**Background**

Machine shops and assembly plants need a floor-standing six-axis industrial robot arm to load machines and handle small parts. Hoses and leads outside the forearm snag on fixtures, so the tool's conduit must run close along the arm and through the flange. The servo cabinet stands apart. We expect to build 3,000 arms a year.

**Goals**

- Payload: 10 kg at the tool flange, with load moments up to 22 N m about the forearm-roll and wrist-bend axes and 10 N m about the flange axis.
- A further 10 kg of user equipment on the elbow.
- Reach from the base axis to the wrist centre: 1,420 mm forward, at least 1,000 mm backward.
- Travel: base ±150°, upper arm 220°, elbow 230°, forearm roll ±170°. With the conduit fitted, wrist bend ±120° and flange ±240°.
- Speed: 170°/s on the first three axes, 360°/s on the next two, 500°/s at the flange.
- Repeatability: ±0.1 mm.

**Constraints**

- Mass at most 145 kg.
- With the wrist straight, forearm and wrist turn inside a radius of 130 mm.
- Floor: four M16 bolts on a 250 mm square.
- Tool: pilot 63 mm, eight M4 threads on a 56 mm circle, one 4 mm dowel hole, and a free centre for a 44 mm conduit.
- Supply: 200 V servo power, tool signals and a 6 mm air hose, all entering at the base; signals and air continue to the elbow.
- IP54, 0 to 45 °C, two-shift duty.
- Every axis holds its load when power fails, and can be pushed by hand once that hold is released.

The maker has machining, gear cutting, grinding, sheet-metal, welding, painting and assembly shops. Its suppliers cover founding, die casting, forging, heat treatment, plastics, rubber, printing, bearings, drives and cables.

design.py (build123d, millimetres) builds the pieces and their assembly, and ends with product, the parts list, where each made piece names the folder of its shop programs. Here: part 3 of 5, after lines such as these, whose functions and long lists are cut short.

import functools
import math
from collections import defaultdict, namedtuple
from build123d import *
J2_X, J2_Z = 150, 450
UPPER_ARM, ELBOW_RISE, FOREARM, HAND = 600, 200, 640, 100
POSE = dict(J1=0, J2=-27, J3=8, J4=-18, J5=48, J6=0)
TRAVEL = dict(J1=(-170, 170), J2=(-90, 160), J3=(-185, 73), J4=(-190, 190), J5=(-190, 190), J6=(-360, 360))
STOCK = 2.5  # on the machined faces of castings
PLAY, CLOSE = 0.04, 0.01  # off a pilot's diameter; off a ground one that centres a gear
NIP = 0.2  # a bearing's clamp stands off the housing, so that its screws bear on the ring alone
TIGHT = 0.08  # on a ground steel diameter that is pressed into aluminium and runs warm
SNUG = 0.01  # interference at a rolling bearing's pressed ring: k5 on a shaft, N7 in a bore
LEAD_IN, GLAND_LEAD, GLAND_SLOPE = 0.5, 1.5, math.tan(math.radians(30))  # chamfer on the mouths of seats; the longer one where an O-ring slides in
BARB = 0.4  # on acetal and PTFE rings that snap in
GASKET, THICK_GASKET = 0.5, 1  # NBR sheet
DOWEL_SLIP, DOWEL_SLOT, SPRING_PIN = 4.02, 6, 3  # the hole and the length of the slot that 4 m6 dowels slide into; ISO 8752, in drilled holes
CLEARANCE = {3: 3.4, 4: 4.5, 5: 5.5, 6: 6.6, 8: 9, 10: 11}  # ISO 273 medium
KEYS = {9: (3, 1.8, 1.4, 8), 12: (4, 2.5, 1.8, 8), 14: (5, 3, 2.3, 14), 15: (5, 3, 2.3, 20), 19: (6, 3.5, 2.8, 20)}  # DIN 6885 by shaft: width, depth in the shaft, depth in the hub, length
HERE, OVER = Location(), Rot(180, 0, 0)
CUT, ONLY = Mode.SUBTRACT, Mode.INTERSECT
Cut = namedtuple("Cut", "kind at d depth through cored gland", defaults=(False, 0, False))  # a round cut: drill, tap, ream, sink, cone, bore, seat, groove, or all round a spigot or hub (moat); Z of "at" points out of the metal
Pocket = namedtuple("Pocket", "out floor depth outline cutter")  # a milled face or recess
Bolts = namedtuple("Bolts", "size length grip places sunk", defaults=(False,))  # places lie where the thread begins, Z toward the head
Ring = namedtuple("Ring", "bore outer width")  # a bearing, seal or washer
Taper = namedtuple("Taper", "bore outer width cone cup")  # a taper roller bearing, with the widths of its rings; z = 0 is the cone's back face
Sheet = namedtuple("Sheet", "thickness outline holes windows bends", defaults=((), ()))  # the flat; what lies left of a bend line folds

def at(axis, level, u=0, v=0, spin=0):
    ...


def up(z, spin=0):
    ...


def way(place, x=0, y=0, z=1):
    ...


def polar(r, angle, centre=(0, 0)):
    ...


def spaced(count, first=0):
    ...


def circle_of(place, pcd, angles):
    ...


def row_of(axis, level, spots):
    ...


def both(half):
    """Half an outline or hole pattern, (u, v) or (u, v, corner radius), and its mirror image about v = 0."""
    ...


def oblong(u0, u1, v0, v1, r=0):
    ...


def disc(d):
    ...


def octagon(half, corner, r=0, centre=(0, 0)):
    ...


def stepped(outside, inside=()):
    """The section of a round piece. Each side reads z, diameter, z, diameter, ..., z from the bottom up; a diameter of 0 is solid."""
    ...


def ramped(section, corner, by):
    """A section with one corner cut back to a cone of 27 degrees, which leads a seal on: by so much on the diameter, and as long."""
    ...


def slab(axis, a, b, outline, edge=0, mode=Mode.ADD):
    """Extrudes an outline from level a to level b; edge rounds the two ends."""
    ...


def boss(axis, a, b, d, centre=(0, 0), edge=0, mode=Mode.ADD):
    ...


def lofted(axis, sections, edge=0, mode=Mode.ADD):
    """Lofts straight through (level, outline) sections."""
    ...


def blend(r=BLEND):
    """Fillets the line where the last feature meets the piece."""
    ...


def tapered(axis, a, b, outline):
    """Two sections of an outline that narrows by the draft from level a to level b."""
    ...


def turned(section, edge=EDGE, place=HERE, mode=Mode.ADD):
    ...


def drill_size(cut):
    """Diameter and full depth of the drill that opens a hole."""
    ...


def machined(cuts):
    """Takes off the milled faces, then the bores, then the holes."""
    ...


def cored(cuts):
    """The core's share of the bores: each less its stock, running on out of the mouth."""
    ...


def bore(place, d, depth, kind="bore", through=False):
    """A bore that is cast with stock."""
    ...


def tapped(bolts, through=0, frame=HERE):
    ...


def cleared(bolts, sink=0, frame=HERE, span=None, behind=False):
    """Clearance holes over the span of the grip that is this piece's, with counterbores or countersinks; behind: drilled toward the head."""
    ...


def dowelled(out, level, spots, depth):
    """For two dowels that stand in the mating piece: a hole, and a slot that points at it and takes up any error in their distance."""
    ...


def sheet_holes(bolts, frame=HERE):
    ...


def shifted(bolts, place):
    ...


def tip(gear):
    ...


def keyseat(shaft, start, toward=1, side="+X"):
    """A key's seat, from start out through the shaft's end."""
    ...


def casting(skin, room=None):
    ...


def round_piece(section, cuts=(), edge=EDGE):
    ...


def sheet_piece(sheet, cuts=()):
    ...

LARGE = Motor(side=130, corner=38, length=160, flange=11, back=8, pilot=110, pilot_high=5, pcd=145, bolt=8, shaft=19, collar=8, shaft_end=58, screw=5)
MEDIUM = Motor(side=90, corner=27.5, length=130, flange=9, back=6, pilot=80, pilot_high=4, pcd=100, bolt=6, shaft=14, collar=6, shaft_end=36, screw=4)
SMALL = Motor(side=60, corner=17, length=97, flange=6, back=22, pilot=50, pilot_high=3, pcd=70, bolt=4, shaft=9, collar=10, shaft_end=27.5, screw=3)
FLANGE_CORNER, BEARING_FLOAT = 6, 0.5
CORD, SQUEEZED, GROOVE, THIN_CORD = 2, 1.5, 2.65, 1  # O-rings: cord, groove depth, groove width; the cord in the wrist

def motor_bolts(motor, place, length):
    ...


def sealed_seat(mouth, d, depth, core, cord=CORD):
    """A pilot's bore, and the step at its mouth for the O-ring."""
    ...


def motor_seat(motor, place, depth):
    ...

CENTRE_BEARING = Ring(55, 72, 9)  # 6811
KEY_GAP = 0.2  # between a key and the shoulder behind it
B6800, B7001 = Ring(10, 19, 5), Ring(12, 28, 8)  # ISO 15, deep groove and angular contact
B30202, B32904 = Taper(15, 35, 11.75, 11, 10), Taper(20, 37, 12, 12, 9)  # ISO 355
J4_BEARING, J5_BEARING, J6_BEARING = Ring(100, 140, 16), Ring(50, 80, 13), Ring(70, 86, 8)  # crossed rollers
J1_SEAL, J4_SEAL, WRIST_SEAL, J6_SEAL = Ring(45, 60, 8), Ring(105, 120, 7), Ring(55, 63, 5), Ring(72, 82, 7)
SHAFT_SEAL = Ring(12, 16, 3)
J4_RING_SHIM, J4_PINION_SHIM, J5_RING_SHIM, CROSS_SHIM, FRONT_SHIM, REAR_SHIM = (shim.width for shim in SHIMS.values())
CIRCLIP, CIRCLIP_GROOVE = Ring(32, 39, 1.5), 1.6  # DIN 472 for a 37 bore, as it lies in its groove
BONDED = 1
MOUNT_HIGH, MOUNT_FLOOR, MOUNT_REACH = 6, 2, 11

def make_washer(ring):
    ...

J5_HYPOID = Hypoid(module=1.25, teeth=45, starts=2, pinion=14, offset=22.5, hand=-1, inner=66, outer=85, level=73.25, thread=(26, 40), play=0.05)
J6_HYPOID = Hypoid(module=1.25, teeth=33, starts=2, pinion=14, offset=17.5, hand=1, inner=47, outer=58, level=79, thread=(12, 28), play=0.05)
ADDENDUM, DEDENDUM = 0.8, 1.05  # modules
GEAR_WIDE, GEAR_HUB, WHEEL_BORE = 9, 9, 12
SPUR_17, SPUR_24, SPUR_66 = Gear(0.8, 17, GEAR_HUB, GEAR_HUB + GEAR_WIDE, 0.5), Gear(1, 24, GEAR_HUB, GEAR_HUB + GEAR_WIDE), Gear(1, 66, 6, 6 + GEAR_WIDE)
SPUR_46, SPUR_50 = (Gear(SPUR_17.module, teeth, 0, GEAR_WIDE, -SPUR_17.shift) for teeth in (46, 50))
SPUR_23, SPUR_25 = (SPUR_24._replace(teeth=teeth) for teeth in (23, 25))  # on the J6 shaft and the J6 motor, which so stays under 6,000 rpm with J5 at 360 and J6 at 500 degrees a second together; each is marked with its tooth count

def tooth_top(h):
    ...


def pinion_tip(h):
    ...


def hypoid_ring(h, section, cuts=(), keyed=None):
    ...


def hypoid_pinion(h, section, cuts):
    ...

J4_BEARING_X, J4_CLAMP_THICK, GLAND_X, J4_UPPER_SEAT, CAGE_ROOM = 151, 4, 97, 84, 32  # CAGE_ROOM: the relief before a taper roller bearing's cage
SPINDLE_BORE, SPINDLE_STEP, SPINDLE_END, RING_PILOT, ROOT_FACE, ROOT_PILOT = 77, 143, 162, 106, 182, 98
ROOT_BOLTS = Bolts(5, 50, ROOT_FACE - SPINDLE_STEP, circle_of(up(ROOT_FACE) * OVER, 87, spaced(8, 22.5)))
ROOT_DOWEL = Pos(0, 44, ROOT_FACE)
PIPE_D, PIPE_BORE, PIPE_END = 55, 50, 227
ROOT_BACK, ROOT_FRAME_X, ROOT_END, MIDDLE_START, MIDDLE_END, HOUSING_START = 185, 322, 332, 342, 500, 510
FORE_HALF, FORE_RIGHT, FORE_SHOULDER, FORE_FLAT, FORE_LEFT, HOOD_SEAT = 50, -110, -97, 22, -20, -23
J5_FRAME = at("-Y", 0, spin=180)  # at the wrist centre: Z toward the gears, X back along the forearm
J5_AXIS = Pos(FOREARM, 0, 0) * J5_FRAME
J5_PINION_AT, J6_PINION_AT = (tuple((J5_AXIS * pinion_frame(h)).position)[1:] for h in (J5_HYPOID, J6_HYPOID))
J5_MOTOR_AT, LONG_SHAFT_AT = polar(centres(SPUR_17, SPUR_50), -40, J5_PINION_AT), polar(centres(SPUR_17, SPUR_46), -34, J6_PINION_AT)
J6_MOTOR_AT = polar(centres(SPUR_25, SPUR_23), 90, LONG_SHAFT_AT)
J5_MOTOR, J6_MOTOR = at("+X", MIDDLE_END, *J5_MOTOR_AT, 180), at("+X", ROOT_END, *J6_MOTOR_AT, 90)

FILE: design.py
J5_MOTOR_BOLTS, J6_MOTOR_BOLTS = motor_bolts(SMALL, J5_MOTOR, 12), motor_bolts(SMALL, J6_MOTOR, 12)
# A wrist motor is changed through its cover: it is drawn back, and swings out about its gear, which has GEAR_WAY in the plate for that.
# Its two inner screws stand on long sleeves, so that a key reaches them behind the motor
GEAR_WAY, SWING_ROOM_X, MOTOR_SLEEVE = 44, 374, Ring(5, 8, 78)
MOTOR_PLATE = MIDDLE_START - ROOT_END
RIGHT_BOLTS, J5_LEADS_AT, PLUG_WAY = both([(-91.5, 43)]), (-75.5, 32.5), 23.5  # the J5 motor's plugs pass through
HOUSING_FLANGE_X, SPUR_ROOM_END, MIDDLE_WALL, MIDDLE_FRAME_X = 531, 529.5, (369, 378), 482
# The wrist goes on as one unit. Four screws stand on its flange, and a long one on the gear side
HOUSING_BOLTS = Bolts(5, 40, HOUSING_FLANGE_X - MIDDLE_END, row_of("+X", MIDDLE_END, both([(-37, 43)])))
INNER_BOLTS = Bolts(5, 30, HOUSING_FLANGE_X - HOUSING_START, row_of("+X", HOUSING_START, both([(-26, 22)])))
OUTER_BOLT = Bolts(5, 80, 71, [at("+X", HOUSING_START, -102, 5.5)])
J5_PLATE_BOLTS = Bolts(5, 16, 4.7, row_of("+X", MIDDLE_END, RIGHT_BOLTS))
CORNER_SPOTS = both([(-91.5, 44.5)])
CORNER_BOLTS = Bolts(5, 30, MIDDLE_START - ROOT_FRAME_X, row_of("-X", MIDDLE_START, CORNER_SPOTS))
PLATE_BOLTS = Bolts(5, 16, 4.7, row_of("-X", MIDDLE_START, both([(-42, 43)])))
TUNNEL_BOLTS = Bolts(5, 16, 4.7, row_of("+X", ROOT_END, both([(-16, 42), (30, 27)])))
REAR_DOWELS, FRONT_DOWELS = [(-64, 44.5), (-29, -38)], [(-64, 44), (-30, -36)]
ROOT_SEAT, MIDDLE_SEAT, WRIST_SEAT, WRIST_FACE = -85, -97, -97, -47  # the wrist cover is shallow, so that the J6 pinion's bore stays in the housing
REAR_COVER_BOLTS = Bolts(4, 12, 5, row_of("-Y", ROOT_SEAT, both([(192, 43), (299, 43)])))
FRONT_COVER_BOLTS = Bolts(4, 10, 3, row_of("-Y", MIDDLE_SEAT, both([(365, 35.5), (492, 35.5)])))
HOOD_LONG_BOLTS, HOOD_SHORT_BOLTS = Bolts(4, 40, 32, row_of("+Y", HOOD_SEAT, both([(350, 44)]))), Bolts(4, 10, 3, row_of("+Y", HOOD_SEAT, both([(493, 44)])))
ROOT_WALL, TUNNEL_BORE, CORE_GAP = 200, 56, 2.5  # CORE_GAP: from a wall that stays as cast to what is located by machined faces
# A bulkhead parts the open tunnel from the rooms of leads and motors. The centre pipe runs there in a lip seal and a bush, which the seal keeps in
BULKHEAD, BULKHEAD_D, PIPE_BUSH = (213, 228), 71, Ring(PIPE_D + 0.3, WRIST_SEAL.outer - 0.15, 6)
PIPE_SEAT_END = BULKHEAD[0] + LEAD_IN + WRIST_SEAL.width + PIPE_BUSH.width
TUNNEL_DRAIN = Cut("drill", at("-Z", -FORE_HALF, BULKHEAD[1] + 7, 0), 5, 8, True)
J6_ROOM_PLUGS = Bolts(5, 8, BONDED, [at("-Y", FORE_RIGHT, ROOT_END + MOTOR_PLATE / 2, 0), at("+Z", FORE_HALF - 9, 362, -58)])  # grease in and out of the first J6 spur pair
ROOT_BOSSES = [Cut("tap", at("-Z", -FORE_HALF - 2, x, -30), 5, 6) for x in (236, 312)]  # for the user's hose clips
ROOT_MOUNTS = Bolts(4, 10, MOUNT_FLOOR, [at("+X", ROOT_WALL, -58, 14, 150)])


def right_side(left, wall=0):
    """The forearm's section from its bevelled right side; left gives the upper corners of the other side."""
    return both([(FORE_RIGHT + wall, FORE_FLAT, 20), (FORE_SHOULDER + wall, FORE_HALF - wall, 4), *left])


def tunnel(x, wall=0):
    """The upper corners of the conduit's tunnel, which narrows and squares off toward the wrist."""
    f = max(x - 215, 0) / 195
    return [(22 - 10 * f - wall / 2, FORE_HALF - wall, 10), (52 - 12 * f - wall, 20 + 12 * f - wall / 2, 14 - wall)]


def motor_way(centre):
    """The cored window round a small motor's body."""
    return octagon(SMALL.side / 2 + CORE_GAP, SMALL.corner, 4, centre)


def flange_way(face, centre, deep):
    """The window's corners, milled as far as the motor's flange is drawn back."""
    (y, z), half = centre, SMALL.side / 2 + 1
    return Pocket("+X", face - deep, deep, oblong(y - half, y + half, z - half, z + half, 9), 16)


PLAIN_SECTION, TUNNEL_SECTION = right_side([(FORE_LEFT, FORE_HALF, 4)]), right_side(tunnel(ROOT_END + MOTOR_PLATE / 2))
FOAM, FOAM_SQUEEZED, COVER_NOSE = 2, 1.4, 40  # the rear cover's nose passes between the corner screws, and bears on a foam gasket
REAR_COVER_OUTLINE = both([(ROOT_BACK, 49.5, 5), (305, 49.5, 4), (315, COVER_NOSE, 2), (ROOT_FRAME_X - FOAM_SQUEEZED + STOCK, COVER_NOSE, 1)])
FRONT_COVER_OUTLINE, FRONT_WINDOW = oblong(358, 498, -42, 42, 6), oblong(SWING_ROOM_X, 488, -36.5, 36.5, 5.5)
ROOT_CUTS = [
    Pocket("+X", ROOT_END, STOCK, oblong(-140, 80, -80, 80), 50), *tapped(TUNNEL_BOLTS), *dowelled("+X", ROOT_END, REAR_DOWELS, 6),
    *(Cut("drill", p, CLEARANCE[5], ROOT_END - ROOT_FRAME_X, True) for p in row_of("+X", ROOT_END, CORNER_SPOTS)), flange_way(ROOT_END, J6_MOTOR_AT, 50),
    Pocket("-X", ROOT_FACE, STOCK, oblong(-130, 80, -80, 80), 50), Cut("spigot", at("-X", ROOT_FACE), ROOT_PILOT - PLAY, ROOT_BACK - ROOT_FACE, cored=220),
    *tapped(shifted(ROOT_BOLTS, at("+X", 0, spin=-90))), Cut("drill", at("+X", 0, spin=-90) * ROOT_DOWEL * OVER, 4.3, 7),  # the dowel only clocks the forearm
    Pocket("-Y", ROOT_SEAT, 26, oblong(160, ROOT_FRAME_X, -72, 72), 20), *tapped(REAR_COVER_BOLTS), bore(at("-X", BULKHEAD[0]), WRIST_SEAL.outer, PIPE_SEAT_END - BULKHEAD[0], "seat"),
    Cut("tap", ROOT_MOUNTS.places[0] * up(ROOT_BACK - ROOT_WALL) * OVER, ROOT_MOUNTS.size, ROOT_WALL - ROOT_BACK, True),
]


@functools.cache
def root_skin():
    with BuildPart() as part:
        lofted("X", [(x, right_side(tunnel(x))) for x in (ROOT_FACE - STOCK, 215, ROOT_END + STOCK)])
        slab("Y", FORE_RIGHT - 1, ROOT_SEAT - STOCK, oblong(170, ROOT_FRAME_X - STOCK, -60, 60), mode=CUT)
        for hole in ROOT_BOSSES:
            turned([(0, -3), (16, -3), (11, 0), (0, 0)], 0, hole.at)
    return part.part


@functools.cache
def root_room():
    """The tunnel, wide at the back for the twisting leads, and the J6 motor's room"""
    wall = J6_MOTOR_AT[0] + SMALL.side / 2 + CORE_GAP
    with BuildPart() as part:
        slab("Y", -135, wall, both([(ROOT_WALL, 37, 5), (212, 43, 5), (282, 43, 5), (292, 36, 5), (ROOT_FRAME_X - STOCK - 1, 36)]), (0, 3))
        slab("X", 280, 360, motor_way(J6_MOTOR_AT))
        slab("X", 280, 360, [(-42, 39, 4), (-84, 39, 4), (-95, 24, 4), (-95, 0), (-42, 0)])  # the way of the J6 motor's sockets
        slab("X", 308, 360, oblong(J5_LEADS_AT[0] - 8, J5_LEADS_AT[0] + 8, 25, FORE_HALF - 7, 5), (3, 0))
        slab("X", ROOT_WALL + 0.5, BULKHEAD[0], [(-40, -20), (-20, -20), (-10, 25), (-22, 34, 4), (-40, 34)])
        slab("Z", -11, 11, [(ROOT_WALL - 12, -36), (ROOT_WALL + 1, -36), (ROOT_WALL + 1, -49)])  # eases the leads out of the bore
        boss("X", *BULKHEAD, BULKHEAD_D, mode=CUT)
        turned(stepped((155, SPINDLE_BORE, BULKHEAD[0], WRIST_SEAL.outer - 2 * STOCK, BULKHEAD[1] + 2, TUNNEL_BORE, 360)), 0, at("+X", 0))
        lofted("X", [(x, both([(1 - TUNNEL_BORE / 2, FORE_HALF - 7, 6), *tunnel(x, 7)])) for x in (BULKHEAD[1], 312)], 4)
    return part.part


def make_forearm_root():
    with BuildPart() as part:
        add(casting(root_skin(), root_room()))
        machined([*ROOT_CUTS, *ROOT_BOSSES, TUNNEL_DRAIN])
    return part.part


def make_pipe_bush():
    return make_washer(PIPE_BUSH)


def motor_plate_cuts(motor, bolts, dowels):
    x = motor.position.X
    return [*motor_seat(SMALL, motor, 3.5), Cut("bore", motor * OVER * up(-3.5), GEAR_WAY, MOTOR_PLATE - 3.5, True), *tapped(bolts), *(Cut("ream", p, 4, MOTOR_PLATE, True) for p in row_of("-X", x, dowels))]


J6_PLATE_CUTS = [*motor_plate_cuts(J6_MOTOR, J6_MOTOR_BOLTS, REAR_DOWELS), Cut("bore", at("-X", ROOT_END), 60, MOTOR_PLATE, True), Cut("drill", at("-X", ROOT_END, *J5_LEADS_AT), PLUG_WAY, MOTOR_PLATE, True),
                 *cleared(CORNER_BOLTS, span=(0, MOTOR_PLATE)), *cleared(PLATE_BOLTS, MOTOR_PLATE - PLATE_BOLTS.grip), *cleared(TUNNEL_BOLTS, MOTOR_PLATE - TUNNEL_BOLTS.grip)]
GREASE_INLET, GREASE_OUTLET = ([tap, Cut("drill", tap.at, drill_size(tap)[0], deep, True)] for tap, deep in zip(tapped(J6_ROOM_PLUGS), (27, 38)))
J5_PLATE_CUTS = [*motor_plate_cuts(J5_MOTOR, J5_MOTOR_BOLTS, FRONT_DOWELS), *cleared(HOUSING_BOLTS, span=(0, MOTOR_PLATE)),
                 *cleared(J5_PLATE_BOLTS, MOTOR_PLATE - J5_PLATE_BOLTS.grip), *tapped(INNER_BOLTS, MOTOR_PLATE), *tapped(OUTER_BOLT, MOTOR_PLATE),
                 Cut("seat", at("+X", HOUSING_START, *LONG_SHAFT_AT), B6800.outer - SNUG, B6800.width), Cut("ream", at("+X", HOUSING_START, *LONG_SHAFT_AT), SHAFT_SEAL.outer, MOTOR_PLATE, True)]


def make_j6_motor_plate():
    with BuildPart() as part:
        slab("X", ROOT_END, MIDDLE_START, TUNNEL_SECTION)
        machined(J6_PLATE_CUTS + GREASE_INLET)
    return part.part


def make_j5_motor_plate():
    with BuildPart() as part:
        slab("X", MIDDLE_END, HOUSING_START, PLAIN_SECTION)
        machined(J5_PLATE_CUTS)
    return part.part


def make_motor_screw_sleeve():
    return make_washer(MOTOR_SLEEVE)


J6_SPUR_ROOM = oblong(LONG_SHAFT_AT[0] - 14.5, LONG_SHAFT_AT[0] + 14.5, LONG_SHAFT_AT[1] - 14, J6_MOTOR_AT[1] + 14.5, 13)
MIDDLE_CUTS = [
    Pocket("+Y", HOOD_SEAT, STOCK, oblong(310, 530, -80, 80), 50), *tapped(HOOD_LONG_BOLTS), *tapped(HOOD_SHORT_BOLTS),
    Pocket("-Y", MIDDLE_SEAT, 13, oblong(357, 525, -72, 72), 20), Pocket("-Y", MIDDLE_SEAT + 12, 12, FRONT_WINDOW, 10), *tapped(FRONT_COVER_BOLTS),
    Pocket("-X", MIDDLE_START, STOCK, oblong(-140, 10, -80, 80), 50), *tapped(CORNER_BOLTS), *tapped(PLATE_BOLTS), *dowelled("-X", MIDDLE_START, REAR_DOWELS, 6),
    Pocket("-X", MIDDLE_WALL[0], MIDDLE_WALL[0] - MIDDLE_START, J6_SPUR_ROOM, 16),
    Cut("seat", at("-X", MIDDLE_WALL[0], *LONG_SHAFT_AT), B6800.outer, B6800.width + BEARING_FLOAT), Cut("ream", at("-X", MIDDLE_WALL[0], *LONG_SHAFT_AT), SHAFT_SEAL.outer, MIDDLE_WALL[1] - MIDDLE_WALL[0], True),
    Pocket("+X", MIDDLE_END, STOCK, oblong(-140, 10, -80, 80), 50), flange_way(MIDDLE_END, J5_MOTOR_AT, 38),
    *tapped(HOUSING_BOLTS), *tapped(J5_PLATE_BOLTS), *dowelled("+X", MIDDLE_END, FRONT_DOWELS, 6), Cut("sink", J6_ROOM_PLUGS.places[1] * up(9), 11, 9),
]

@functools.cache
def middle_skin():
    with BuildPart() as part:
        slab("X", MIDDLE_START - STOCK, MIDDLE_END + STOCK, right_side([(HOOD_SEAT + STOCK, FORE_HALF)]))
        slab("Y", FORE_RIGHT - 1, MIDDLE_SEAT - STOCK, oblong(357 + STOCK, 520, -60, 60), mode=CUT)
    return part.part


@functools.cache
def middle_room():
    """The first J6 spur pair's room, and the J5 motor's with the long shaft under it"""
    (y, z), cored_half, shaft_way = LONG_SHAFT_AT, 14 - STOCK, SHAFT_SEAL.bore / 2 + CORE_GAP
    with BuildPart() as part:
        slab("X", MIDDLE_START - 25, MIDDLE_WALL[0] - STOCK, oblong(y - cored_half, y + cored_half, z - cored_half, J6_MOTOR_AT[1] + cored_half, cored_half))
        boss("X", MIDDLE_START - 25, MIDDLE_WALL[1] + 5, PLUG_WAY, J5_LEADS_AT)
        slab("X", MIDDLE_WALL[1], MIDDLE_FRAME_X, both([(-27, 44, 4), (-84, 44, 4), (-93, 32, 2), (-130, 32)]))
        slab("X", SWING_ROOM_X, MIDDLE_WALL[1], oblong(-130, -27, -19, 32))
        slab("X", 470, MIDDLE_END + 25, motor_way(J5_MOTOR_AT))
        slab("X", 470, MIDDLE_END + 25, oblong(y - shaft_way, y + shaft_way, z - shaft_way, 0, shaft_way))
    return part.part


def make_forearm_middle():
    with BuildPart() as part:
        add(casting(middle_skin(), middle_room()))
        machined(MIDDLE_CUTS + GREASE_OUTLET)
    return part.part


# The rear cover's flat gasket is open where the J6 motor passes; there its legs meet the arch of the end gasket, which is stuck to the root
END_GASKET = Sheet(FOAM, both([(FORE_RIGHT, FORE_FLAT, 20), (-101.5, COVER_NOSE, 1), (ROOT_SEAT, COVER_NOSE), (ROOT_SEAT, 35), (-98.5, 33, 2), (FORE_RIGHT + 5, 20, 2)]), ())
REAR_GASKET, FRONT_GASKET = (Sheet(GASKET, outline, [(p.position.X, p.position.Z, CLEARANCE[bolts.size]) for p in bolts.places], windows) for outline, bolts, windows in (
    (both([*REAR_COVER_OUTLINE[:3], *((ROOT_FRAME_X - FOAM, z, 0) for z in (COVER_NOSE, 35)), (ROOT_WALL, 35, 3)]), REAR_COVER_BOLTS, []),
    (FRONT_COVER_OUTLINE, FRONT_COVER_BOLTS, [FRONT_WINDOW])))
REAR_COVER_SEAT, FRONT_COVER_SEAT = ROOT_SEAT - GASKET, MIDDLE_SEAT - GASKET
COVER_FACET = [(240, [(-105.5, 30), (-104.5, 32), (-102, 33)]), (303, [(-109, 21), (-107, 44), (-96, 48.5)]), (311, [(-108, 22), (-100, 41), (-96, 44)])]  # a raised wedge on each bevel
REAR_COVER_CUTS = [Pocket("+Y", REAR_COVER_SEAT, STOCK, oblong(155, 350, -80, 80), 50), Pocket("+X", ROOT_FRAME_X - FOAM_SQUEEZED, STOCK, oblong(-140, -50, -80, 80), 50),
                   *cleared(REAR_COVER_BOLTS, 18, span=(GASKET, REAR_COVER_BOLTS.grip))]
FRONT_COVER_CUTS = [Pocket("+Y", FRONT_COVER_SEAT, STOCK, oblong(330, 530, -70, 70), 50), *cleared(FRONT_COVER_BOLTS, 6, span=(GASKET, FRONT_COVER_BOLTS.grip))]
HOOD_END, HOOD_WALL = 410, 4
HOOD_CUTS = [Pocket("-Y", HOOD_SEAT, STOCK, oblong(315, 530, -80, 80), 50), *cleared(HOOD_LONG_BOLTS, 21, behind=True), *cleared(HOOD_SHORT_BOLTS, 1)]


def rear_cover_skin():
    with BuildPart() as part:
        slab("X", ROOT_FACE, ROOT_END, right_side([(REAR_COVER_SEAT + STOCK, FORE_HALF)]))
        for side in (1, -1):
            lofted("X", [(x, [(y, side * z) for y, z in facet]) for x, facet in COVER_FACET])
        lofted(*tapered("Y", REAR_COVER_SEAT + STOCK, FORE_RIGHT - 1, REAR_COVER_OUTLINE), mode=ONLY)
        slab("Z", -60, 60, [(ROOT_BACK - 5, -90), (ROOT_BACK + 33, FORE_RIGHT - 2), (ROOT_BACK - 5, FORE_RIGHT - 2)], mode=CUT)
    return part.part


def rear_cover_room():
    with BuildPart() as part:
        lofted("Y", [(REAR_COVER_SEAT + STOCK, oblong(199, ROOT_FRAME_X + 5, -35, 35, 3)), (-99, oblong(204, ROOT_FRAME_X + 4, -33, 33, 3)), (FORE_RIGHT + HOOD_WALL, oblong(218, ROOT_FRAME_X + 3, -20, 20, 3))])
    return part.part


def make_rear_motor_cover():
    with BuildPart() as part:
        add(casting(rear_cover_skin(), rear_cover_room()))
        machined(REAR_COVER_CUTS)
    return part.part


def front_cover_skin():
    with BuildPart() as part:
        slab("X", MIDDLE_START, MIDDLE_END, right_side([(ROOT_SEAT, FORE_HALF)]))
        lofted(*tapered("Y", FRONT_COVER_SEAT + STOCK, FORE_RIGHT - 1, FRONT_COVER_OUTLINE), mode=ONLY)
    return part.part


def front_cover_room():
    with BuildPart() as part:
        lofted("Y", [(FRONT_COVER_SEAT + STOCK, oblong(372, 484, -35, 35, 5)), (FORE_RIGHT + HOOD_WALL, oblong(374, 482, -21, 21, 5))])
    return part.part


def make_front_motor_cover():
    with BuildPart() as part:
        add(casting(front_cover_skin(), front_cover_room()))
        machined(FRONT_COVER_CUTS)
    return part.part


def make_rear_cover_gasket():
    return sheet_piece(REAR_GASKET)


def make_cover_end_gasket():
    return sheet_piece(END_GASKET)


def make_front_cover_gasket():
    return sheet_piece(FRONT_GASKET)


def hood_skin():
    with BuildPart() as part:
        lofted("X", [(x, both([(HOOD_SEAT - 2 * STOCK, FORE_HALF), *tunnel(x)])) for x in (ROOT_END, HOOD_END + 5)])
        lofted(*tapered("Y", HOOD_SEAT - STOCK, FORE_HALF, oblong(MIDDLE_START + 0.2, HOOD_END + 1, 0.1 - FORE_HALF, FORE_HALF - 0.1)), mode=ONLY)
        lofted(*tapered("Y", HOOD_SEAT - STOCK, HOOD_SEAT + HOOD_WALL, oblong(HOOD_END - 10, MIDDLE_END - 0.5, 0.3 - FORE_HALF, FORE_HALF - 0.3, 4)))
    return part.part


def hood_room():
    with BuildPart() as part:
        lofted("X", [(x, both([(HOOD_SEAT - 2 * STOCK, FORE_HALF - HOOD_WALL), *tunnel(x, HOOD_WALL + 1)])) for x in (ROOT_END, HOOD_END + 10)])
        lofted(*tapered("Y", HOOD_SEAT - 2 * STOCK, FORE_HALF, oblong(ROOT_FRAME_X, HOOD_END + 2, -60, 60)), mode=ONLY)
        for place in HOOD_LONG_BOLTS.places:
            x, _, z = place.position
            lofted(*tapered("Y", FORE_HALF, HOOD_SEAT - 3 * STOCK, oblong(ROOT_FRAME_X, x + 7.5, z - math.copysign(7.5, z), z + math.copysign(14, z), 5)), mode=CUT)
    return part.part


def make_conduit_hood():
    with BuildPart() as part:
        add(casting(hood_skin(), hood_room()))
        machined(HOOD_CUTS)
    return part.part


# The shafts of the wrist drive
LONG_SHAFT_ENDS = (MIDDLE_WALL[0] - SPUR_23.z1 + 0.5, HOUSING_START + SPUR_17.z1 - 0.5)
LONG_SHAFT = stepped((LONG_SHAFT_ENDS[0], SMALL.shaft, MIDDLE_WALL[0] + 0.5, B6800.bore, MIDDLE_WALL[0] + B6800.width, SHAFT_SEAL.bore, HOUSING_START - B6800.width, B6800.bore, HOUSING_START - 0.5, SMALL.shaft, LONG_SHAFT_ENDS[1]))
LONG_SHAFT_SEATS = [keyseat(SMALL.shaft, MIDDLE_WALL[0] - KEY_GAP, -1), keyseat(SMALL.shaft, HOUSING_START + KEY_GAP)]
LONG_SHAFT_THREADS = [Cut("tap", up(LONG_SHAFT_ENDS[0]) * OVER, 3, 9), Cut("tap", up(LONG_SHAFT_ENDS[1]), 3, 9)]
# Each wrist pinion runs in two taper roller bearings, face to face. The front shim sets its place, the rear one the preload.
PINION_CUPS = (57, 104)
PINION_COLLAR = (PINION_CUPS[0] + B32904.width, PINION_CUPS[1] - B32904.width)
PINION_WHEEL_SEAT = FOREARM - HOUSING_START - SPUR_17.z1
PINION_END = PINION_WHEEL_SEAT + GEAR_WIDE - 0.5
PINION_SHANK = stepped((PINION_CUPS[0], B32904.bore + SNUG, PINION_COLLAR[0], 24, PINION_COLLAR[1], B32904.bore + SNUG, PINION_CUPS[1], 18, PINION_WHEEL_SEAT, WHEEL_BORE, PINION_END))[:-1]
J5_PINION, J6_PINION = ([(pinion_tip(h), h.thread[0]), (pinion_tip(h), PINION_CUPS[0] - 2), *PINION_SHANK, (0, h.thread[0])] for h in (J5_HYPOID, J6_HYPOID))
PINION_SEAT, PINION_THREAD = keyseat(WHEEL_BORE, PINION_WHEEL_SEAT + KEY_GAP), Cut("tap", up(PINION_END), 3, 9)


def make_j6_drive_shaft():
    return round_piece(LONG_SHAFT, LONG_SHAFT_SEATS + LONG_SHAFT_THREADS)


def make_j5_hypoid_pinion():
    return hypoid_pinion(J5_HYPOID, J5_PINION, [PINION_SEAT, PINION_THREAD])


def make_j6_hypoid_pinion():
    return hypoid_pinion(J6_HYPOID, J6_PINION, [PINION_SEAT, PINION_THREAD])


# ================================================================ wrist
WRIST_ROOM, WRIST_FLOOR, J5_BEARING_Z, WRIST_CORNER, WRIST_CROWN = 87, 68, 52, 29, -108
CAP_PILOT = 3  # the J5 cap is centred over so much of the bearing's outer ring
J5_INNER_END, J5_CAP_FACE, J5_CAP_SEAT, J5_SHOULDER = J5_BEARING_Z + J5_BEARING.width, 46.5, J5_BEARING_Z + CAP_PILOT + NIP, 73
J5_CAP_BOLTS = Bolts(4, 16, J5_CAP_SEAT - J5_CAP_FACE, circle_of(up(J5_CAP_SEAT) * OVER, 92, spaced(8, 22.5)), True)
WRIST_COVER_BOLTS = Bolts(3, 10, 2.5, circle_of(J5_AXIS * up(-WRIST_SEAT), 97, spaced(8, 22.5)[1:-1]))
WRIST_GLASS, *WRIST_PORTS = (J5_AXIS * Pos(*p, 104) for p in ((0, -28), (28, 0), (-34, 0), *both([(-23, 25)])))
WRIST_PLUGS = Bolts(6, 8, BONDED, WRIST_PORTS)
OIL_WAY, OIL_WAY_WALL = 22, 2.5  # round each pinion's shank, oil and air pass between the rings' room and the spur gears'; the least wall under the cover's face


def pinion_bores(centre, wheel):
    """From the rear face: the wheel's room, the circlip's groove, the seat of both cups, the front cage's relief and the way of the head and the oil."""
    floor, groove = FOREARM - PINION_CUPS[0] + FRONT_SHIM, FOREARM - PINION_CUPS[1] - REAR_SHIM - CIRCLIP.width
    way_at = max(centre[0], WRIST_SEAT + OIL_WAY_WALL + OIL_WAY / 2), centre[1]
    return [Cut("bore", at("-X", HOUSING_START, *centre), math.ceil(tip(wheel)) + 2, SPUR_ROOM_END - HOUSING_START), Cut("groove", at("-X", groove, *centre), CIRCLIP.outer, CIRCLIP_GROOVE),
            Cut("seat", at("-X", SPUR_ROOM_END, *centre), B32904.outer, floor - SPUR_ROOM_END), Cut("bore", at("-X", floor, *centre), CAGE_ROOM, 2), Cut("drill", at("-X", floor + 2, *way_at), OIL_WAY, 28, True)]


WRIST_HOUSING_CUTS = [
    Pocket("-X", HOUSING_START, STOCK, oblong(-140, 10, -80, 80), 50), *pinion_bores(J5_PINION_AT, SPUR_50), *pinion_bores(J6_PINION_AT, SPUR_46),
    *(cut for p in row_of("-X", HOUSING_START, [J5_MOTOR_AT, LONG_SHAFT_AT]) for cut in (Cut("bore", p, 18, SPUR_17.z1 + 2.5), Cut("sink", p * up(-SPUR_17.z1 - 2.5), 8, 3))),
    *cleared(HOUSING_BOLTS, span=(MOTOR_PLATE, HOUSING_BOLTS.grip), behind=True), *cleared(INNER_BOLTS, behind=True), *cleared(OUTER_BOLT, span=(0, 40), behind=True),
    *dowelled("-X", HOUSING_START, FRONT_DOWELS, 6),
    Pocket("+Y", WRIST_FACE, 28, oblong(HOUSING_FLANGE_X, 715, -72, 72), 20), Pocket("+Y", -J5_CAP_SEAT, J5_CAP_SEAT + WRIST_FACE, both([(FOREARM - FORE_HALF - 0.5, 21.2, 10.5), (FOREARM + 3.3, 75), (715, 75)]), 20),
    *sealed_seat(J5_AXIS * up(J5_CAP_SEAT - NIP) * OVER, J5_BEARING.outer, J5_BEARING.width - CAP_PILOT, J5_BEARING.outer - 2 * STOCK, THIN_CORD),
    bore(J5_AXIS * up(J5_INNER_END) * OVER, J5_SHOULDER, WRIST_FLOOR - J5_INNER_END + 0.5, through=True), *tapped(shifted(J5_CAP_BOLTS, J5_AXIS)),
    Pocket("-Y", WRIST_SEAT, 14, oblong(FOREARM - FORE_HALF - 1, 715, -72, 72), 20), Pocket("-Y", WRIST_SEAT - 0.2, 14, oblong(HOUSING_START + OUTER_BOLT.grip, 596, 0.2, 10.8, 1.6), 3),
    bore(J5_AXIS * up(-WRIST_SEAT), WRIST_ROOM, -WRIST_SEAT - WRIST_FLOOR, "seat"), *tapped(WRIST_COVER_BOLTS),
]
OUTER_BOLT_MOUTH = cleared(OUTER_BOLT, span=(39, OUTER_BOLT.grip))


@functools.cache
def wrist_housing_skin():
    left = WRIST_FACE + STOCK
    with BuildPart() as part:
        slab("X", HOUSING_START - STOCK, HOUSING_FLANGE_X + STOCK, PLAIN_SECTION)
        lofted("X", [(x, right_side([(y, FORE_HALF, 5), (left, flat, 3)])) for x, y, flat in ((HOUSING_FLANGE_X + STOCK, -60, 20), (570, -60, 20), (FOREARM - 21, -50, 43))])
        slab("Y", WRIST_SEAT - STOCK, left - 2 * STOCK, octagon(FORE_HALF, WRIST_CORNER, 10, (FOREARM, 0)))
        slab("Z", -60, 60, [(578, FORE_RIGHT - 1), (FOREARM - FORE_HALF, -104), (FOREARM - FORE_HALF + 2, WRIST_SEAT - STOCK), (700, WRIST_SEAT - STOCK), (700, FORE_RIGHT - 1)], mode=CUT)
    return part.part


def wrist_housing_room():
    with BuildPart() as part:
        cored(WRIST_HOUSING_CUTS)
        boss("Y", -135, 5, J5_SHOULDER - 2 * STOCK, (FOREARM, 0))
        boss("Y", -J5_CAP_SEAT, 5, J5_BEARING.outer - 2 * STOCK, (FOREARM, 0))
    return part.part


def make_wrist_housing():
    with BuildPart() as part:
        add(casting(wrist_housing_skin(), wrist_housing_room()))
        machined(WRIST_HOUSING_CUTS)
        machined(OUTER_BOLT_MOUTH)
    return part.part


J5_CAP = octagon(FORE_HALF, WRIST_CORNER, 10)
J5_CAP_CUTS = [Cut("seat", up(J5_CAP_SEAT - NIP), J5_BEARING.outer + PLAY, CAP_PILOT), Cut("bore", up(J5_BEARING_Z), J5_SHOULDER, J5_BEARING_Z - J5_CAP_FACE - WRIST_SEAL.width),
               Cut("seat", up(J5_CAP_FACE + WRIST_SEAL.width), WRIST_SEAL.outer, WRIST_SEAL.width + 0.5, True), *cleared(J5_CAP_BOLTS)]


def make_j5_bearing_cap():
    with BuildPart() as part:
        slab("Z", J5_CAP_FACE, J5_CAP_SEAT - NIP, J5_CAP)
        machined(J5_CAP_CUTS)
    return part.part


WRIST_COVER_CUTS = [Pocket("+Y", WRIST_SEAT, STOCK, oblong(FOREARM - 80, FOREARM + 80, -80, 80), 50), Cut("bore", J5_AXIS * up(-WRIST_SEAT) * OVER, WRIST_ROOM + 4, 1.15, False, 76),
                    *cleared(WRIST_COVER_BOLTS, 7), *(Cut("sink", p * up(5), 13, 5) for p in WRIST_PLUGS.places), *tapped(WRIST_PLUGS, 7), Cut("sink", WRIST_GLASS * up(5), 25, 5), Cut("tap", WRIST_GLASS, 20, 7, True)]


def wrist_cover_skin():
    with BuildPart() as part:
        lofted("Y", [(y, octagon(half, WRIST_CORNER * half / FORE_HALF, 10, (FOREARM, 0))) for y, half in ((WRIST_SEAT + STOCK, FORE_HALF), (-100.5, 49.5), (-105.5, 38), (WRIST_CROWN, 24))])
    return part.part


def wrist_cover_room():
    with BuildPart() as part:
        turned([(0, -WRIST_SEAT - STOCK), (80, -WRIST_SEAT - STOCK), (72, 98.3), (36, 98.8), (28, 101.5), (0, 101.5)], 0, J5_AXIS)
    return part.part


def make_wrist_cover():
    with BuildPart() as part:
        add(casting(wrist_cover_skin(), wrist_cover_room()))
        machined(WRIST_COVER_CUTS)
    return part.part


# The round pieces of J5, with z from the wrist centre toward the gears
BODY_INNER, BODY_SEAT, HUB_PILOT, HUB_FLANGE, HUB_END, MITRE_ROOM, BARREL_BORE = 26, 41.5, 37, 45.5, 67, 81, 79
MITRE_STEP, MITRE_FLOOR_D = 34, 76  # the mitre gear's room narrows where it passes the counterbores of the body's screws
# The cross shaft runs in two taper roller bearings, back to back. Its end screw clamps gear, shims and cones against the spacer, whose length sets the preload.
MITRE_BACK, CROSS_LAND, CROSS_SHAFT = 41, 2, B30202.bore
CROSS_CONES = (MITRE_BACK + CROSS_SHIM, MITRE_BACK + CROSS_SHIM + 2 * B30202.width + CROSS_LAND)
CROSS_CUPS, SPACER_ENDS = ((CROSS_CONES[0] + wide, CROSS_CONES[1] - wide) for wide in (B30202.width, B30202.cone))
CONE_SPACER = stepped((SPACER_ENDS[0], 19, SPACER_ENDS[1]), (SPACER_ENDS[0], CROSS_SHAFT + 0.1, SPACER_ENDS[1]))
BODY_BOLTS = Bolts(4, 14, 10, circle_of(up(BODY_SEAT) * OVER, 90, (-105, -62, -24, 24, 62, 105)))
HUB_PCD, END_GAP, J5_WEB = 42.5, 0.3, 71.5  # END_GAP: a gear that clamps a bearing's inner ring stands off the end of its hub; the pilot alone centres it, and two spring pins back up the screws' grip
J5_RING_BOLTS, J5_RING_PINS = Bolts(4, 10, 2.8, circle_of(up(HUB_END), HUB_PCD, spaced(8, 22.5))), circle_of(up(HUB_END), HUB_PCD, spaced(2))
J5_HUB = [*stepped((HUB_PILOT, MITRE_ROOM - PLAY, BODY_SEAT, 98, HUB_FLANGE, WRIST_SEAL.bore, J5_BEARING_Z, J5_BEARING.bore, HUB_END),
                   (HUB_PILOT + 2, 75, 42, B30202.outer, CROSS_CUPS[0], 30, CROSS_CUPS[1], B30202.outer, HUB_END)), (MITRE_ROOM - 2.2, HUB_PILOT)]  # the pilot's lip is bevelled inside, clear of the mitre gears
J5_HUB_CUTS = [*(Cut("tap", p * up(BODY_SEAT - HUB_FLANGE) * OVER, 4, HUB_FLANGE - BODY_SEAT, True) for p in BODY_BOLTS.places), *tapped(J5_RING_BOLTS), *(Cut("drill", p, SPRING_PIN, 6.5) for p in J5_RING_PINS)]
# The J5 ring's screws draw its web down on this shim. It is picked from a ground set, 0.01 to 0.02 under the gap, so that the ring stays flat and still nips the bearing
J5_HUB_SHIM = Sheet(END_GAP, disc(J5_BEARING.bore - 0.2), [(0, 0, B30202.outer), *sheet_holes(J5_RING_BOLTS), *((p.position.X, p.position.Y, CLEARANCE[SPRING_PIN]) for p in J5_RING_PINS)])
J5_RING = stepped((J5_INNER_END + J5_RING_SHIM, 58, 66.5, J5_SHOULDER - 1, WRIST_FLOOR + 0.5, J5_HYPOID.outer, tooth_top(J5_HYPOID)),
                  (J5_INNER_END + J5_RING_SHIM, J5_BEARING.bore + CLOSE, HUB_END + END_GAP, 30, J5_WEB, J5_HYPOID.inner, tooth_top(J5_HYPOID)))
J5_RING_CUTS = [*cleared(J5_RING_BOLTS, J5_WEB - HUB_END - J5_RING_BOLTS.grip, span=(END_GAP, J5_RING_BOLTS.grip)), *(Cut("drill", p * up(J5_WEB - HUB_END), SPRING_PIN, J5_WEB - HUB_END - END_GAP, True) for p in J5_RING_PINS)]
J6_RING_SEAT, J6_RING_TOP, J6_RING_HUB, J6_WEB = CROSS_CONES[1] + CROSS_SHIM, 90, 26, (74.3, 77.4)
CROSS_KEYS = J6_RING_TOP - 0.5 - KEYS[CROSS_SHAFT][3]
J6_RING = stepped((J6_RING_SEAT, J6_RING_HUB, J6_WEB[0], J6_HYPOID.outer, tooth_top(J6_HYPOID), J6_RING_HUB, J6_RING_TOP), (J6_RING_SEAT, CROSS_SHAFT, J6_RING_TOP))
J6_RING_MOAT = Cut("moat", up(tooth_top(J6_HYPOID)), J6_RING_HUB, tooth_top(J6_HYPOID) - J6_WEB[1], cored=J6_HYPOID.inner)

# The mitre pair has its apex at the wrist centre, and stub teeth that an end mill can reach
MITRE_MODULE, MITRE_TEETH, MITRE_FACE, MITRE_PLAY = 2.5, 30, 8, 0.05
MITRE_R = MITRE_MODULE * MITRE_TEETH / 2
MITRE_TOE = 1 - MITRE_FACE / (MITRE_R * math.sqrt(2))


def mitre_cone(height, scale=1):
    """(diameter, z) at a height over the pitch cone, in modules; scale 1 is the heel."""
    rise = height * MITRE_MODULE / math.sqrt(2)
    return 2 * (MITRE_R + rise) * scale, (MITRE_R - rise) * scale


def mitre_flank(height, side, scale):
    """A point on one flank of the tooth space that lies on +X: a spherical involute of 20 degrees."""
    pitch = math.radians(45)
    base, cone = math.asin(math.sin(pitch) * math.cos(math.radians(20))), pitch + math.atan(height * MITRE_MODULE / (MITRE_R * math.sqrt(2)))
    rolled, at_pitch = (math.acos(math.cos(a) / math.cos(base)) / math.sin(base) - math.acos(math.tan(base) / math.tan(a)) for a in (cone, pitch))
    half = (math.pi * MITRE_MODULE + MITRE_PLAY) / 4 / MITRE_R + rolled - at_pitch
    d, z = mitre_cone(height, scale)
    return Vector(*polar(d / 2, side * math.degrees(half)), z)


def mitre_teeth(first):
    ends = []
    for scale in (MITRE_TOE - 0.002, 1.002):
        a, b = ([mitre_flank(side * h, side, scale) for h in (-1, -0.5, 0, 0.5, 1)] for side in (1, -1))
        ends.append(Wire([Edge.make_spline(a), Edge.make_line(a[-1], b[0]), Edge.make_spline(b), Edge.make_line(b[-1], a[0])]))
    with PolarLocations(0, MITRE_TEETH, first):
        add(Solid.make_loft(ends, ruled=True), mode=CUT)


CROSS_SHAFT_END = J6_RING_TOP - END_GAP
MITRE_SHAFT = [(0, 35.5), (mitre_cone(-1.5, MITRE_TOE)[0] - 3, 35.5), mitre_cone(-1.5, MITRE_TOE), mitre_cone(ADDENDUM, MITRE_TOE), mitre_cone(ADDENDUM), (4 * MITRE_R - 2 * MITRE_BACK, MITRE_BACK),
               *stepped((MITRE_BACK, CROSS_SHAFT + SNUG, CROSS_SHAFT_END))[:-1]]
MITRE_SHAFT_SEATS, MITRE_SHAFT_THREAD = [keyseat(CROSS_SHAFT, CROSS_KEYS - KEYS[CROSS_SHAFT][0] / 2, side=side) for side in ("+X", "-X")], Cut("tap", up(CROSS_SHAFT_END), 4, 11)

# The round pieces of J6, with z forward from the wrist centre.
J6_FRAME = at("+X", 0)
BARREL_BACK, BARREL_WALL, J6_BEARING_Z, BARREL_HALF, BARREL_D, TAIL_D, WRIST_BORE, SLEEVE_D = 25, 30, 62, 45.5, 103, 64, 50, 56
J6_BEARING_END = J6_BEARING_Z + J6_BEARING.width
BARREL_END, CAP_GROOVE, CAP_RIM, CAP_END = 75, (71.8, 73.1), 84, 88  # the cap's spigot, with its O-ring, follows the bearing into the same bore
BARREL_FLATS, BARREL_BLANK = (oblong(-half, half, -half, half, r) for half, r in ((BARREL_HALF, 20), (BARREL_HALF + STOCK, 38)))
FLAT_CUTS = [Pocket("+X", BARREL_BACK - 1, BARREL_END + STOCK - BARREL_BACK + 1, outline, 20) for side in (1, -1) for outline in (  # milled in the set-up that bores the seat, so the wall between is even
    oblong(side * BARREL_HALF, side * 75, -45, 45, 10.5), oblong(3.5 - BODY_INNER, 45, side * BARREL_HALF, side * 75, 10.5))]
FLANGE_PILOT, FLANGE_PCD = 63, 56
# The mitre ring is screwed and pinned to the flange's tail. Its lip seal runs on a hardened sleeve in the barrel's wall, and keeps the oil from the bore
MITRE_HUB, MITRE_WEB, BORE_SEAL_Z, TAIL_GROOVE = 73, (48, 52), 41.5, (56, 57.3)
MITRE_SHIM = Sheet(0.3, disc(MITRE_HUB), [(0, 0, TAIL_D + 0.3)])  # the middle one of a ground set, 0.2 to 0.4 in steps of 0.01
MITRE_END, TAIL_Z = J6_BEARING_Z - MITRE_SHIM.thickness, MITRE_WEB[1] + END_GAP
MITRE_RING = ramped([mitre_cone(0, MITRE_TOE), mitre_cone(ADDENDUM, MITRE_TOE), mitre_cone(ADDENDUM), mitre_cone(-1.5), (mitre_cone(-1.5)[0], 42),
                     *stepped((44, MITRE_HUB, MITRE_END), (36.2, WRIST_SEAL.outer, BORE_SEAL_Z, 62, MITRE_WEB[0], WRIST_BORE, MITRE_WEB[1], TAIL_D, MITRE_END)), (mitre_cone(0, MITRE_TOE)[0], 35.2)], (TAIL_D, MITRE_END), 1)
MITRE_BOLTS, MITRE_PINS = Bolts(3, 10, TAIL_Z - MITRE_WEB[0], circle_of(up(TAIL_Z) * OVER, FLANGE_PCD, spaced(8, 22.5))), circle_of(up(TAIL_Z) * OVER, FLANGE_PCD, spaced(2))
MITRE_RING_CUTS = [*cleared(MITRE_BOLTS, span=(END_GAP, MITRE_BOLTS.grip), behind=True), *(Cut("drill", p * up(END_GAP) * OVER, SPRING_PIN, MITRE_WEB[1] - MITRE_WEB[0], True) for p in MITRE_PINS)]
TOOL_FLANGE = ramped(stepped((TAIL_Z, TAIL_D - CLOSE, TAIL_GROOVE[0], TAIL_D - SQUEEZED, TAIL_GROOVE[1], TAIL_D - CLOSE, J6_BEARING_Z + END_GAP, J6_BEARING.bore, J6_BEARING_END, 75, J6_BEARING_END + 4, J6_SEAL.bore, 89, FLANGE_PILOT, HAND),
                             (TAIL_Z, WRIST_BORE, HAND)), (J6_SEAL.bore, 89), 4.5)
TOOL_FLANGE_CUTS = [*(Cut("tap", p, 4, 6) for p in circle_of(up(HAND), FLANGE_PCD, spaced(8, 22.5))), Cut("ream", Pos(0, FLANGE_PCD / 2, HAND), 4, 6), *tapped(MITRE_BOLTS), *(Cut("drill", p, SPRING_PIN, 6.5) for p in MITRE_PINS)]
J6_CAP_BOLTS = Bolts(3, 12, 5.5, circle_of(up(BARREL_END), 94, [a + k for a in spaced(4, 45) for k in (-9, 9)]))
J6_CAP = stepped((J6_BEARING_END, J6_BEARING.outer - PLAY, CAP_GROOVE[0], J6_BEARING.outer - SQUEEZED, CAP_GROOVE[1], J6_BEARING.outer - PLAY, BARREL_END + NIP, BARREL_D, CAP_RIM, 87, CAP_END),
                 (J6_BEARING_END, 80.5, CAP_END - J6_SEAL.width, J6_SEAL.outer, CAP_END))
J6_CAP_CUTS = cleared(J6_CAP_BOLTS, CAP_RIM - BARREL_END - J6_CAP_BOLTS.grip, span=(NIP, J6_CAP_BOLTS.grip))
SLEEVE_BORE, SLEEVE_END, WEAR_RING_Z = 52, 42.5, 22.5
SEAL_SLEEVE = ramped(stepped((BARREL_BACK, SLEEVE_D + TIGHT, BARREL_WALL, SLEEVE_D + 2, BARREL_WALL + 1, WRIST_SEAL.bore, SLEEVE_END), (BARREL_BACK, SLEEVE_BORE, SLEEVE_END)), (WRIST_SEAL.bore, SLEEVE_END), 2)
WEAR_RING = [(WRIST_BORE + 3, WEAR_RING_Z),  # it lines the sleeve: its collar bears behind it, and its barb catches in front
             *stepped((WEAR_RING_Z, SLEEVE_D - 0.2, BARREL_BACK, SLEEVE_BORE - 0.1, SLEEVE_END + 0.1, SLEEVE_BORE + 2 * BARB, SLEEVE_END + 0.5))[:-2],
             (WRIST_BORE + 1.4, SLEEVE_END + 1.7), (WRIST_BORE, SLEEVE_END + 1.7), (WRIST_BORE, WEAR_RING_Z + 1.5)]
# The cuff's rib lies in the last corrugation of the tool conduit. Its barb snaps into the flange's groove, where it can swivel, and the tool closes the bore ahead of it
CONDUIT_D, CUFF_Z, CUFF_RIB, CUFF_BARB, CUFF_END = 44, 76, 81, 86, HAND - 0.5
CUFF_GROOVE = Cut("groove", up(CUFF_BARB - 0.1 + GROOVE), WRIST_BORE + 3 * BARB, GROOVE)
CONDUIT_CUFF = [(WRIST_BORE - 0.2, CUFF_Z), (WRIST_BORE - 0.2, CUFF_BARB), (WRIST_BORE + 2 * BARB, CUFF_BARB), (WRIST_BORE + 2 * BARB, CUFF_BARB + 0.8), (WRIST_BORE - 0.2, CUFF_BARB + 2.4), (WRIST_BORE - 0.2, CUFF_END),
                (CONDUIT_D + 2.5, CUFF_END), (CONDUIT_D + 2.5, CUFF_RIB), (CONDUIT_D - 2, CUFF_RIB), (CONDUIT_D - 2, CUFF_RIB - 1), (CONDUIT_D + 3, CUFF_Z)]
WRIST_PLATE = both([(-54, 22, 8), (-27, FORE_HALF, 8), (52, FORE_HALF, 8)])
WRIST_BODY_CUTS = [
    Pocket("+X", BARREL_END, STOCK, oblong(-75, 75, -75, 75), 50), *FLAT_CUTS, bore(J6_FRAME * up(BARREL_END), J6_BEARING.outer, BARREL_END - J6_BEARING_Z, "seat"),
    bore(J6_FRAME * up(J6_BEARING_Z), BARREL_BORE, J6_BEARING_Z - BARREL_WALL), Cut("seat", J6_FRAME * up(BARREL_WALL), SLEEVE_D, BARREL_WALL - WEAR_RING_Z + 0.5, False, WRIST_BORE),
    *tapped(shifted(J6_CAP_BOLTS, J6_FRAME)),
    Pocket("-Y", -BODY_SEAT, BARREL_HALF - BODY_SEAT, both([(-80, 75), (25, 75), (25, 44), (50.5, 20, 25)]), 20), *sealed_seat(J5_FRAME * up(BODY_SEAT), MITRE_ROOM, BODY_SEAT - MITRE_STEP, MITRE_ROOM - 2 * STOCK, THIN_CORD),
    bore(J5_FRAME * up(MITRE_STEP), MITRE_FLOOR_D, MITRE_STEP - BARREL_WALL), *cleared(shifted(BODY_BOLTS, J5_FRAME), BODY_SEAT - BODY_BOLTS.grip - BODY_INNER, behind=True),
]


def make_j5_hub():
    return round_piece(J5_HUB, J5_HUB_CUTS)


def make_j5_hub_shim():
    return sheet_piece(J5_HUB_SHIM)


def make_j5_hypoid_ring():
    return hypoid_ring(J5_HYPOID, J5_RING, J5_RING_CUTS)


def make_cone_spacer():
    return round_piece(CONE_SPACER, edge=0.2)


def make_j6_hypoid_ring():
    return hypoid_ring(J6_HYPOID, J6_RING, [J6_RING_MOAT], CROSS_SHAFT)


def make_mitre_gear_shaft():
    with BuildPart() as part:
        turned(MITRE_SHAFT)
        mitre_teeth(0)
        machined([*MITRE_SHAFT_SEATS, MITRE_SHAFT_THREAD])
    return part.part


def make_mitre_gear_ring():
    with BuildPart() as part:
        turned(MITRE_RING)
        mitre_teeth(180 / MITRE_TEETH)
        machined(MITRE_RING_CUTS)
    return part.part


def make_tool_flange():
    return round_piece(TOOL_FLANGE, [*TOOL_FLANGE_CUTS, CUFF_GROOVE])


def make_conduit_cuff():
    return round_piece(CONDUIT_CUFF, edge=0.2)


def make_j6_bearing_cap():
    with BuildPart() as part:
        turned(J6_CAP)
        slab("Z", J6_BEARING_Z, HAND, BARREL_FLATS, mode=ONLY)
        machined(J6_CAP_CUTS)
    return part.part


def make_mitre_shim():
    return sheet_piece(MITRE_SHIM)


def make_seal_sleeve():
    return round_piece(SEAL_SLEEVE, edge=0.3)


def make_wear_ring():
    return round_piece(WEAR_RING, edge=0.2)


@functools.cache
def wrist_body_skin():
    with BuildPart() as part:
        slab("Y", -BODY_SEAT - STOCK, -BODY_INNER, WRIST_PLATE, (0, 3))
        slab("X", BARREL_BACK, BARREL_END + STOCK, BARREL_BLANK, (4, 0))
        blend()
        for side in (1, -1):
            slab("Z", side * 27, side * 34, [(-34, -BODY_INNER - 3), (BARREL_BACK + 5, -BODY_INNER - 3), (BARREL_BACK + 5, 14), (BARREL_BACK - 8, -8, 30)])
            blend(2)
    return part.part


def wrist_body_room():
    with BuildPart() as part:
        cored(WRIST_BODY_CUTS)
        boss("X", -80, BARREL_END + 30, WRIST_BORE - 1)
        boss("Y", -BARREL_HALF - 2 * STOCK, -BODY_SEAT, MITRE_ROOM - 2 * STOCK)
    return part.part

def make_wrist_body():
    with BuildPart() as part:
        add(casting(wrist_body_skin(), wrist_body_room()))
        machined(WRIST_BODY_CUTS)
    return part.part


# ================================================================ assembly
# Dowels (m6) and lip seals (0.2 over) are pressed in, but drawn at the size of their bores
# The three motor plates are bedded in anaerobic flange sealant, the lead entry plate and the pipe flange in liquid gasket.
# Each gear room is filled last, through its sealing bolts
BASE = Rot(0, 0, 180)
TURRET = BASE * Rot(0, 0, POSE["J1"])
ARM = TURRET * Pos(J2_X, 0, J2_Z) * Rot(0, POSE["J2"], 0)
ELBOW = ARM * Pos(0, 0, UPPER_ARM) * Rot(0, POSE["J3"], 0)
FORE = ELBOW * Pos(0, 0, ELBOW_RISE) * Rot(POSE["J4"], 0, 0)
WRIST = FORE * Pos(FOREARM, 0, 0) * Rot(0, POSE["J5"], 0)
FLANGE = WRIST * Rot(POSE["J6"], 0, 0)

PLACES, BODIES, PIECES = defaultdict(list), defaultdict(list, base=[]), {}
JOINS, JOINTS, COUPLES, MOTORS = [], [], [], {}
RINGS = {"6800": B6800, "6811": CENTRE_BEARING, "7001": B7001, "30202": B30202, "32904": B32904, "J4": J4_BEARING, "J5": J5_BEARING, "J6": J6_BEARING}
BEARING_PARTS = {size: ("cone", "cup", "rollers") if isinstance(ring, Taper) else ("inner ring", "outer ring", "balls")[:2 + (ring == B6800)] for size, ring in RINGS.items()}
MOTOR_NAMES = {LARGE: "Large motor", MEDIUM: "Medium motor", SMALL: "Small motor"}
LOCKED, SUNK_LOCKED = "Cap screw with thread lock", "Countersunk screw with thread lock"


def copy(name, body, place):
    PLACES[name].append(place)
    BODIES[body].append(f"{name}-{len(PLACES[name])}")
    return BODIES[body][-1]


def hinge(name, on, place, moves=None):
    limits = {"range": [end - POSE[name] for end in TRAVEL[name]]} if name in TRAVEL else {}
    JOINTS.append({"name": name, "type": "hinge", "on": on, "moves": moves or name, "at": place.position, "axis": way(place), **limits})


def couple(follows, drive, ratio, follower, driver, **more):
    COUPLES.append({"follows": follows, "drive": drive, "ratio": ratio, "between": [follower, driver], **more})


def meshed(place, gear, mate_place, mate):
    """Turns a spur gear on its axis until its teeth fall between those of its mate."""
    there = place.inverse() * mate_place
    line, tooth = (math.degrees(math.atan2(v.Y, v.X)) for v in (-there.position, way(there, 1, 0, 0)))
    return place * Rot(0, 0, line + 180 + (180 + (line - tooth) * mate.teeth) / gear.teeth)
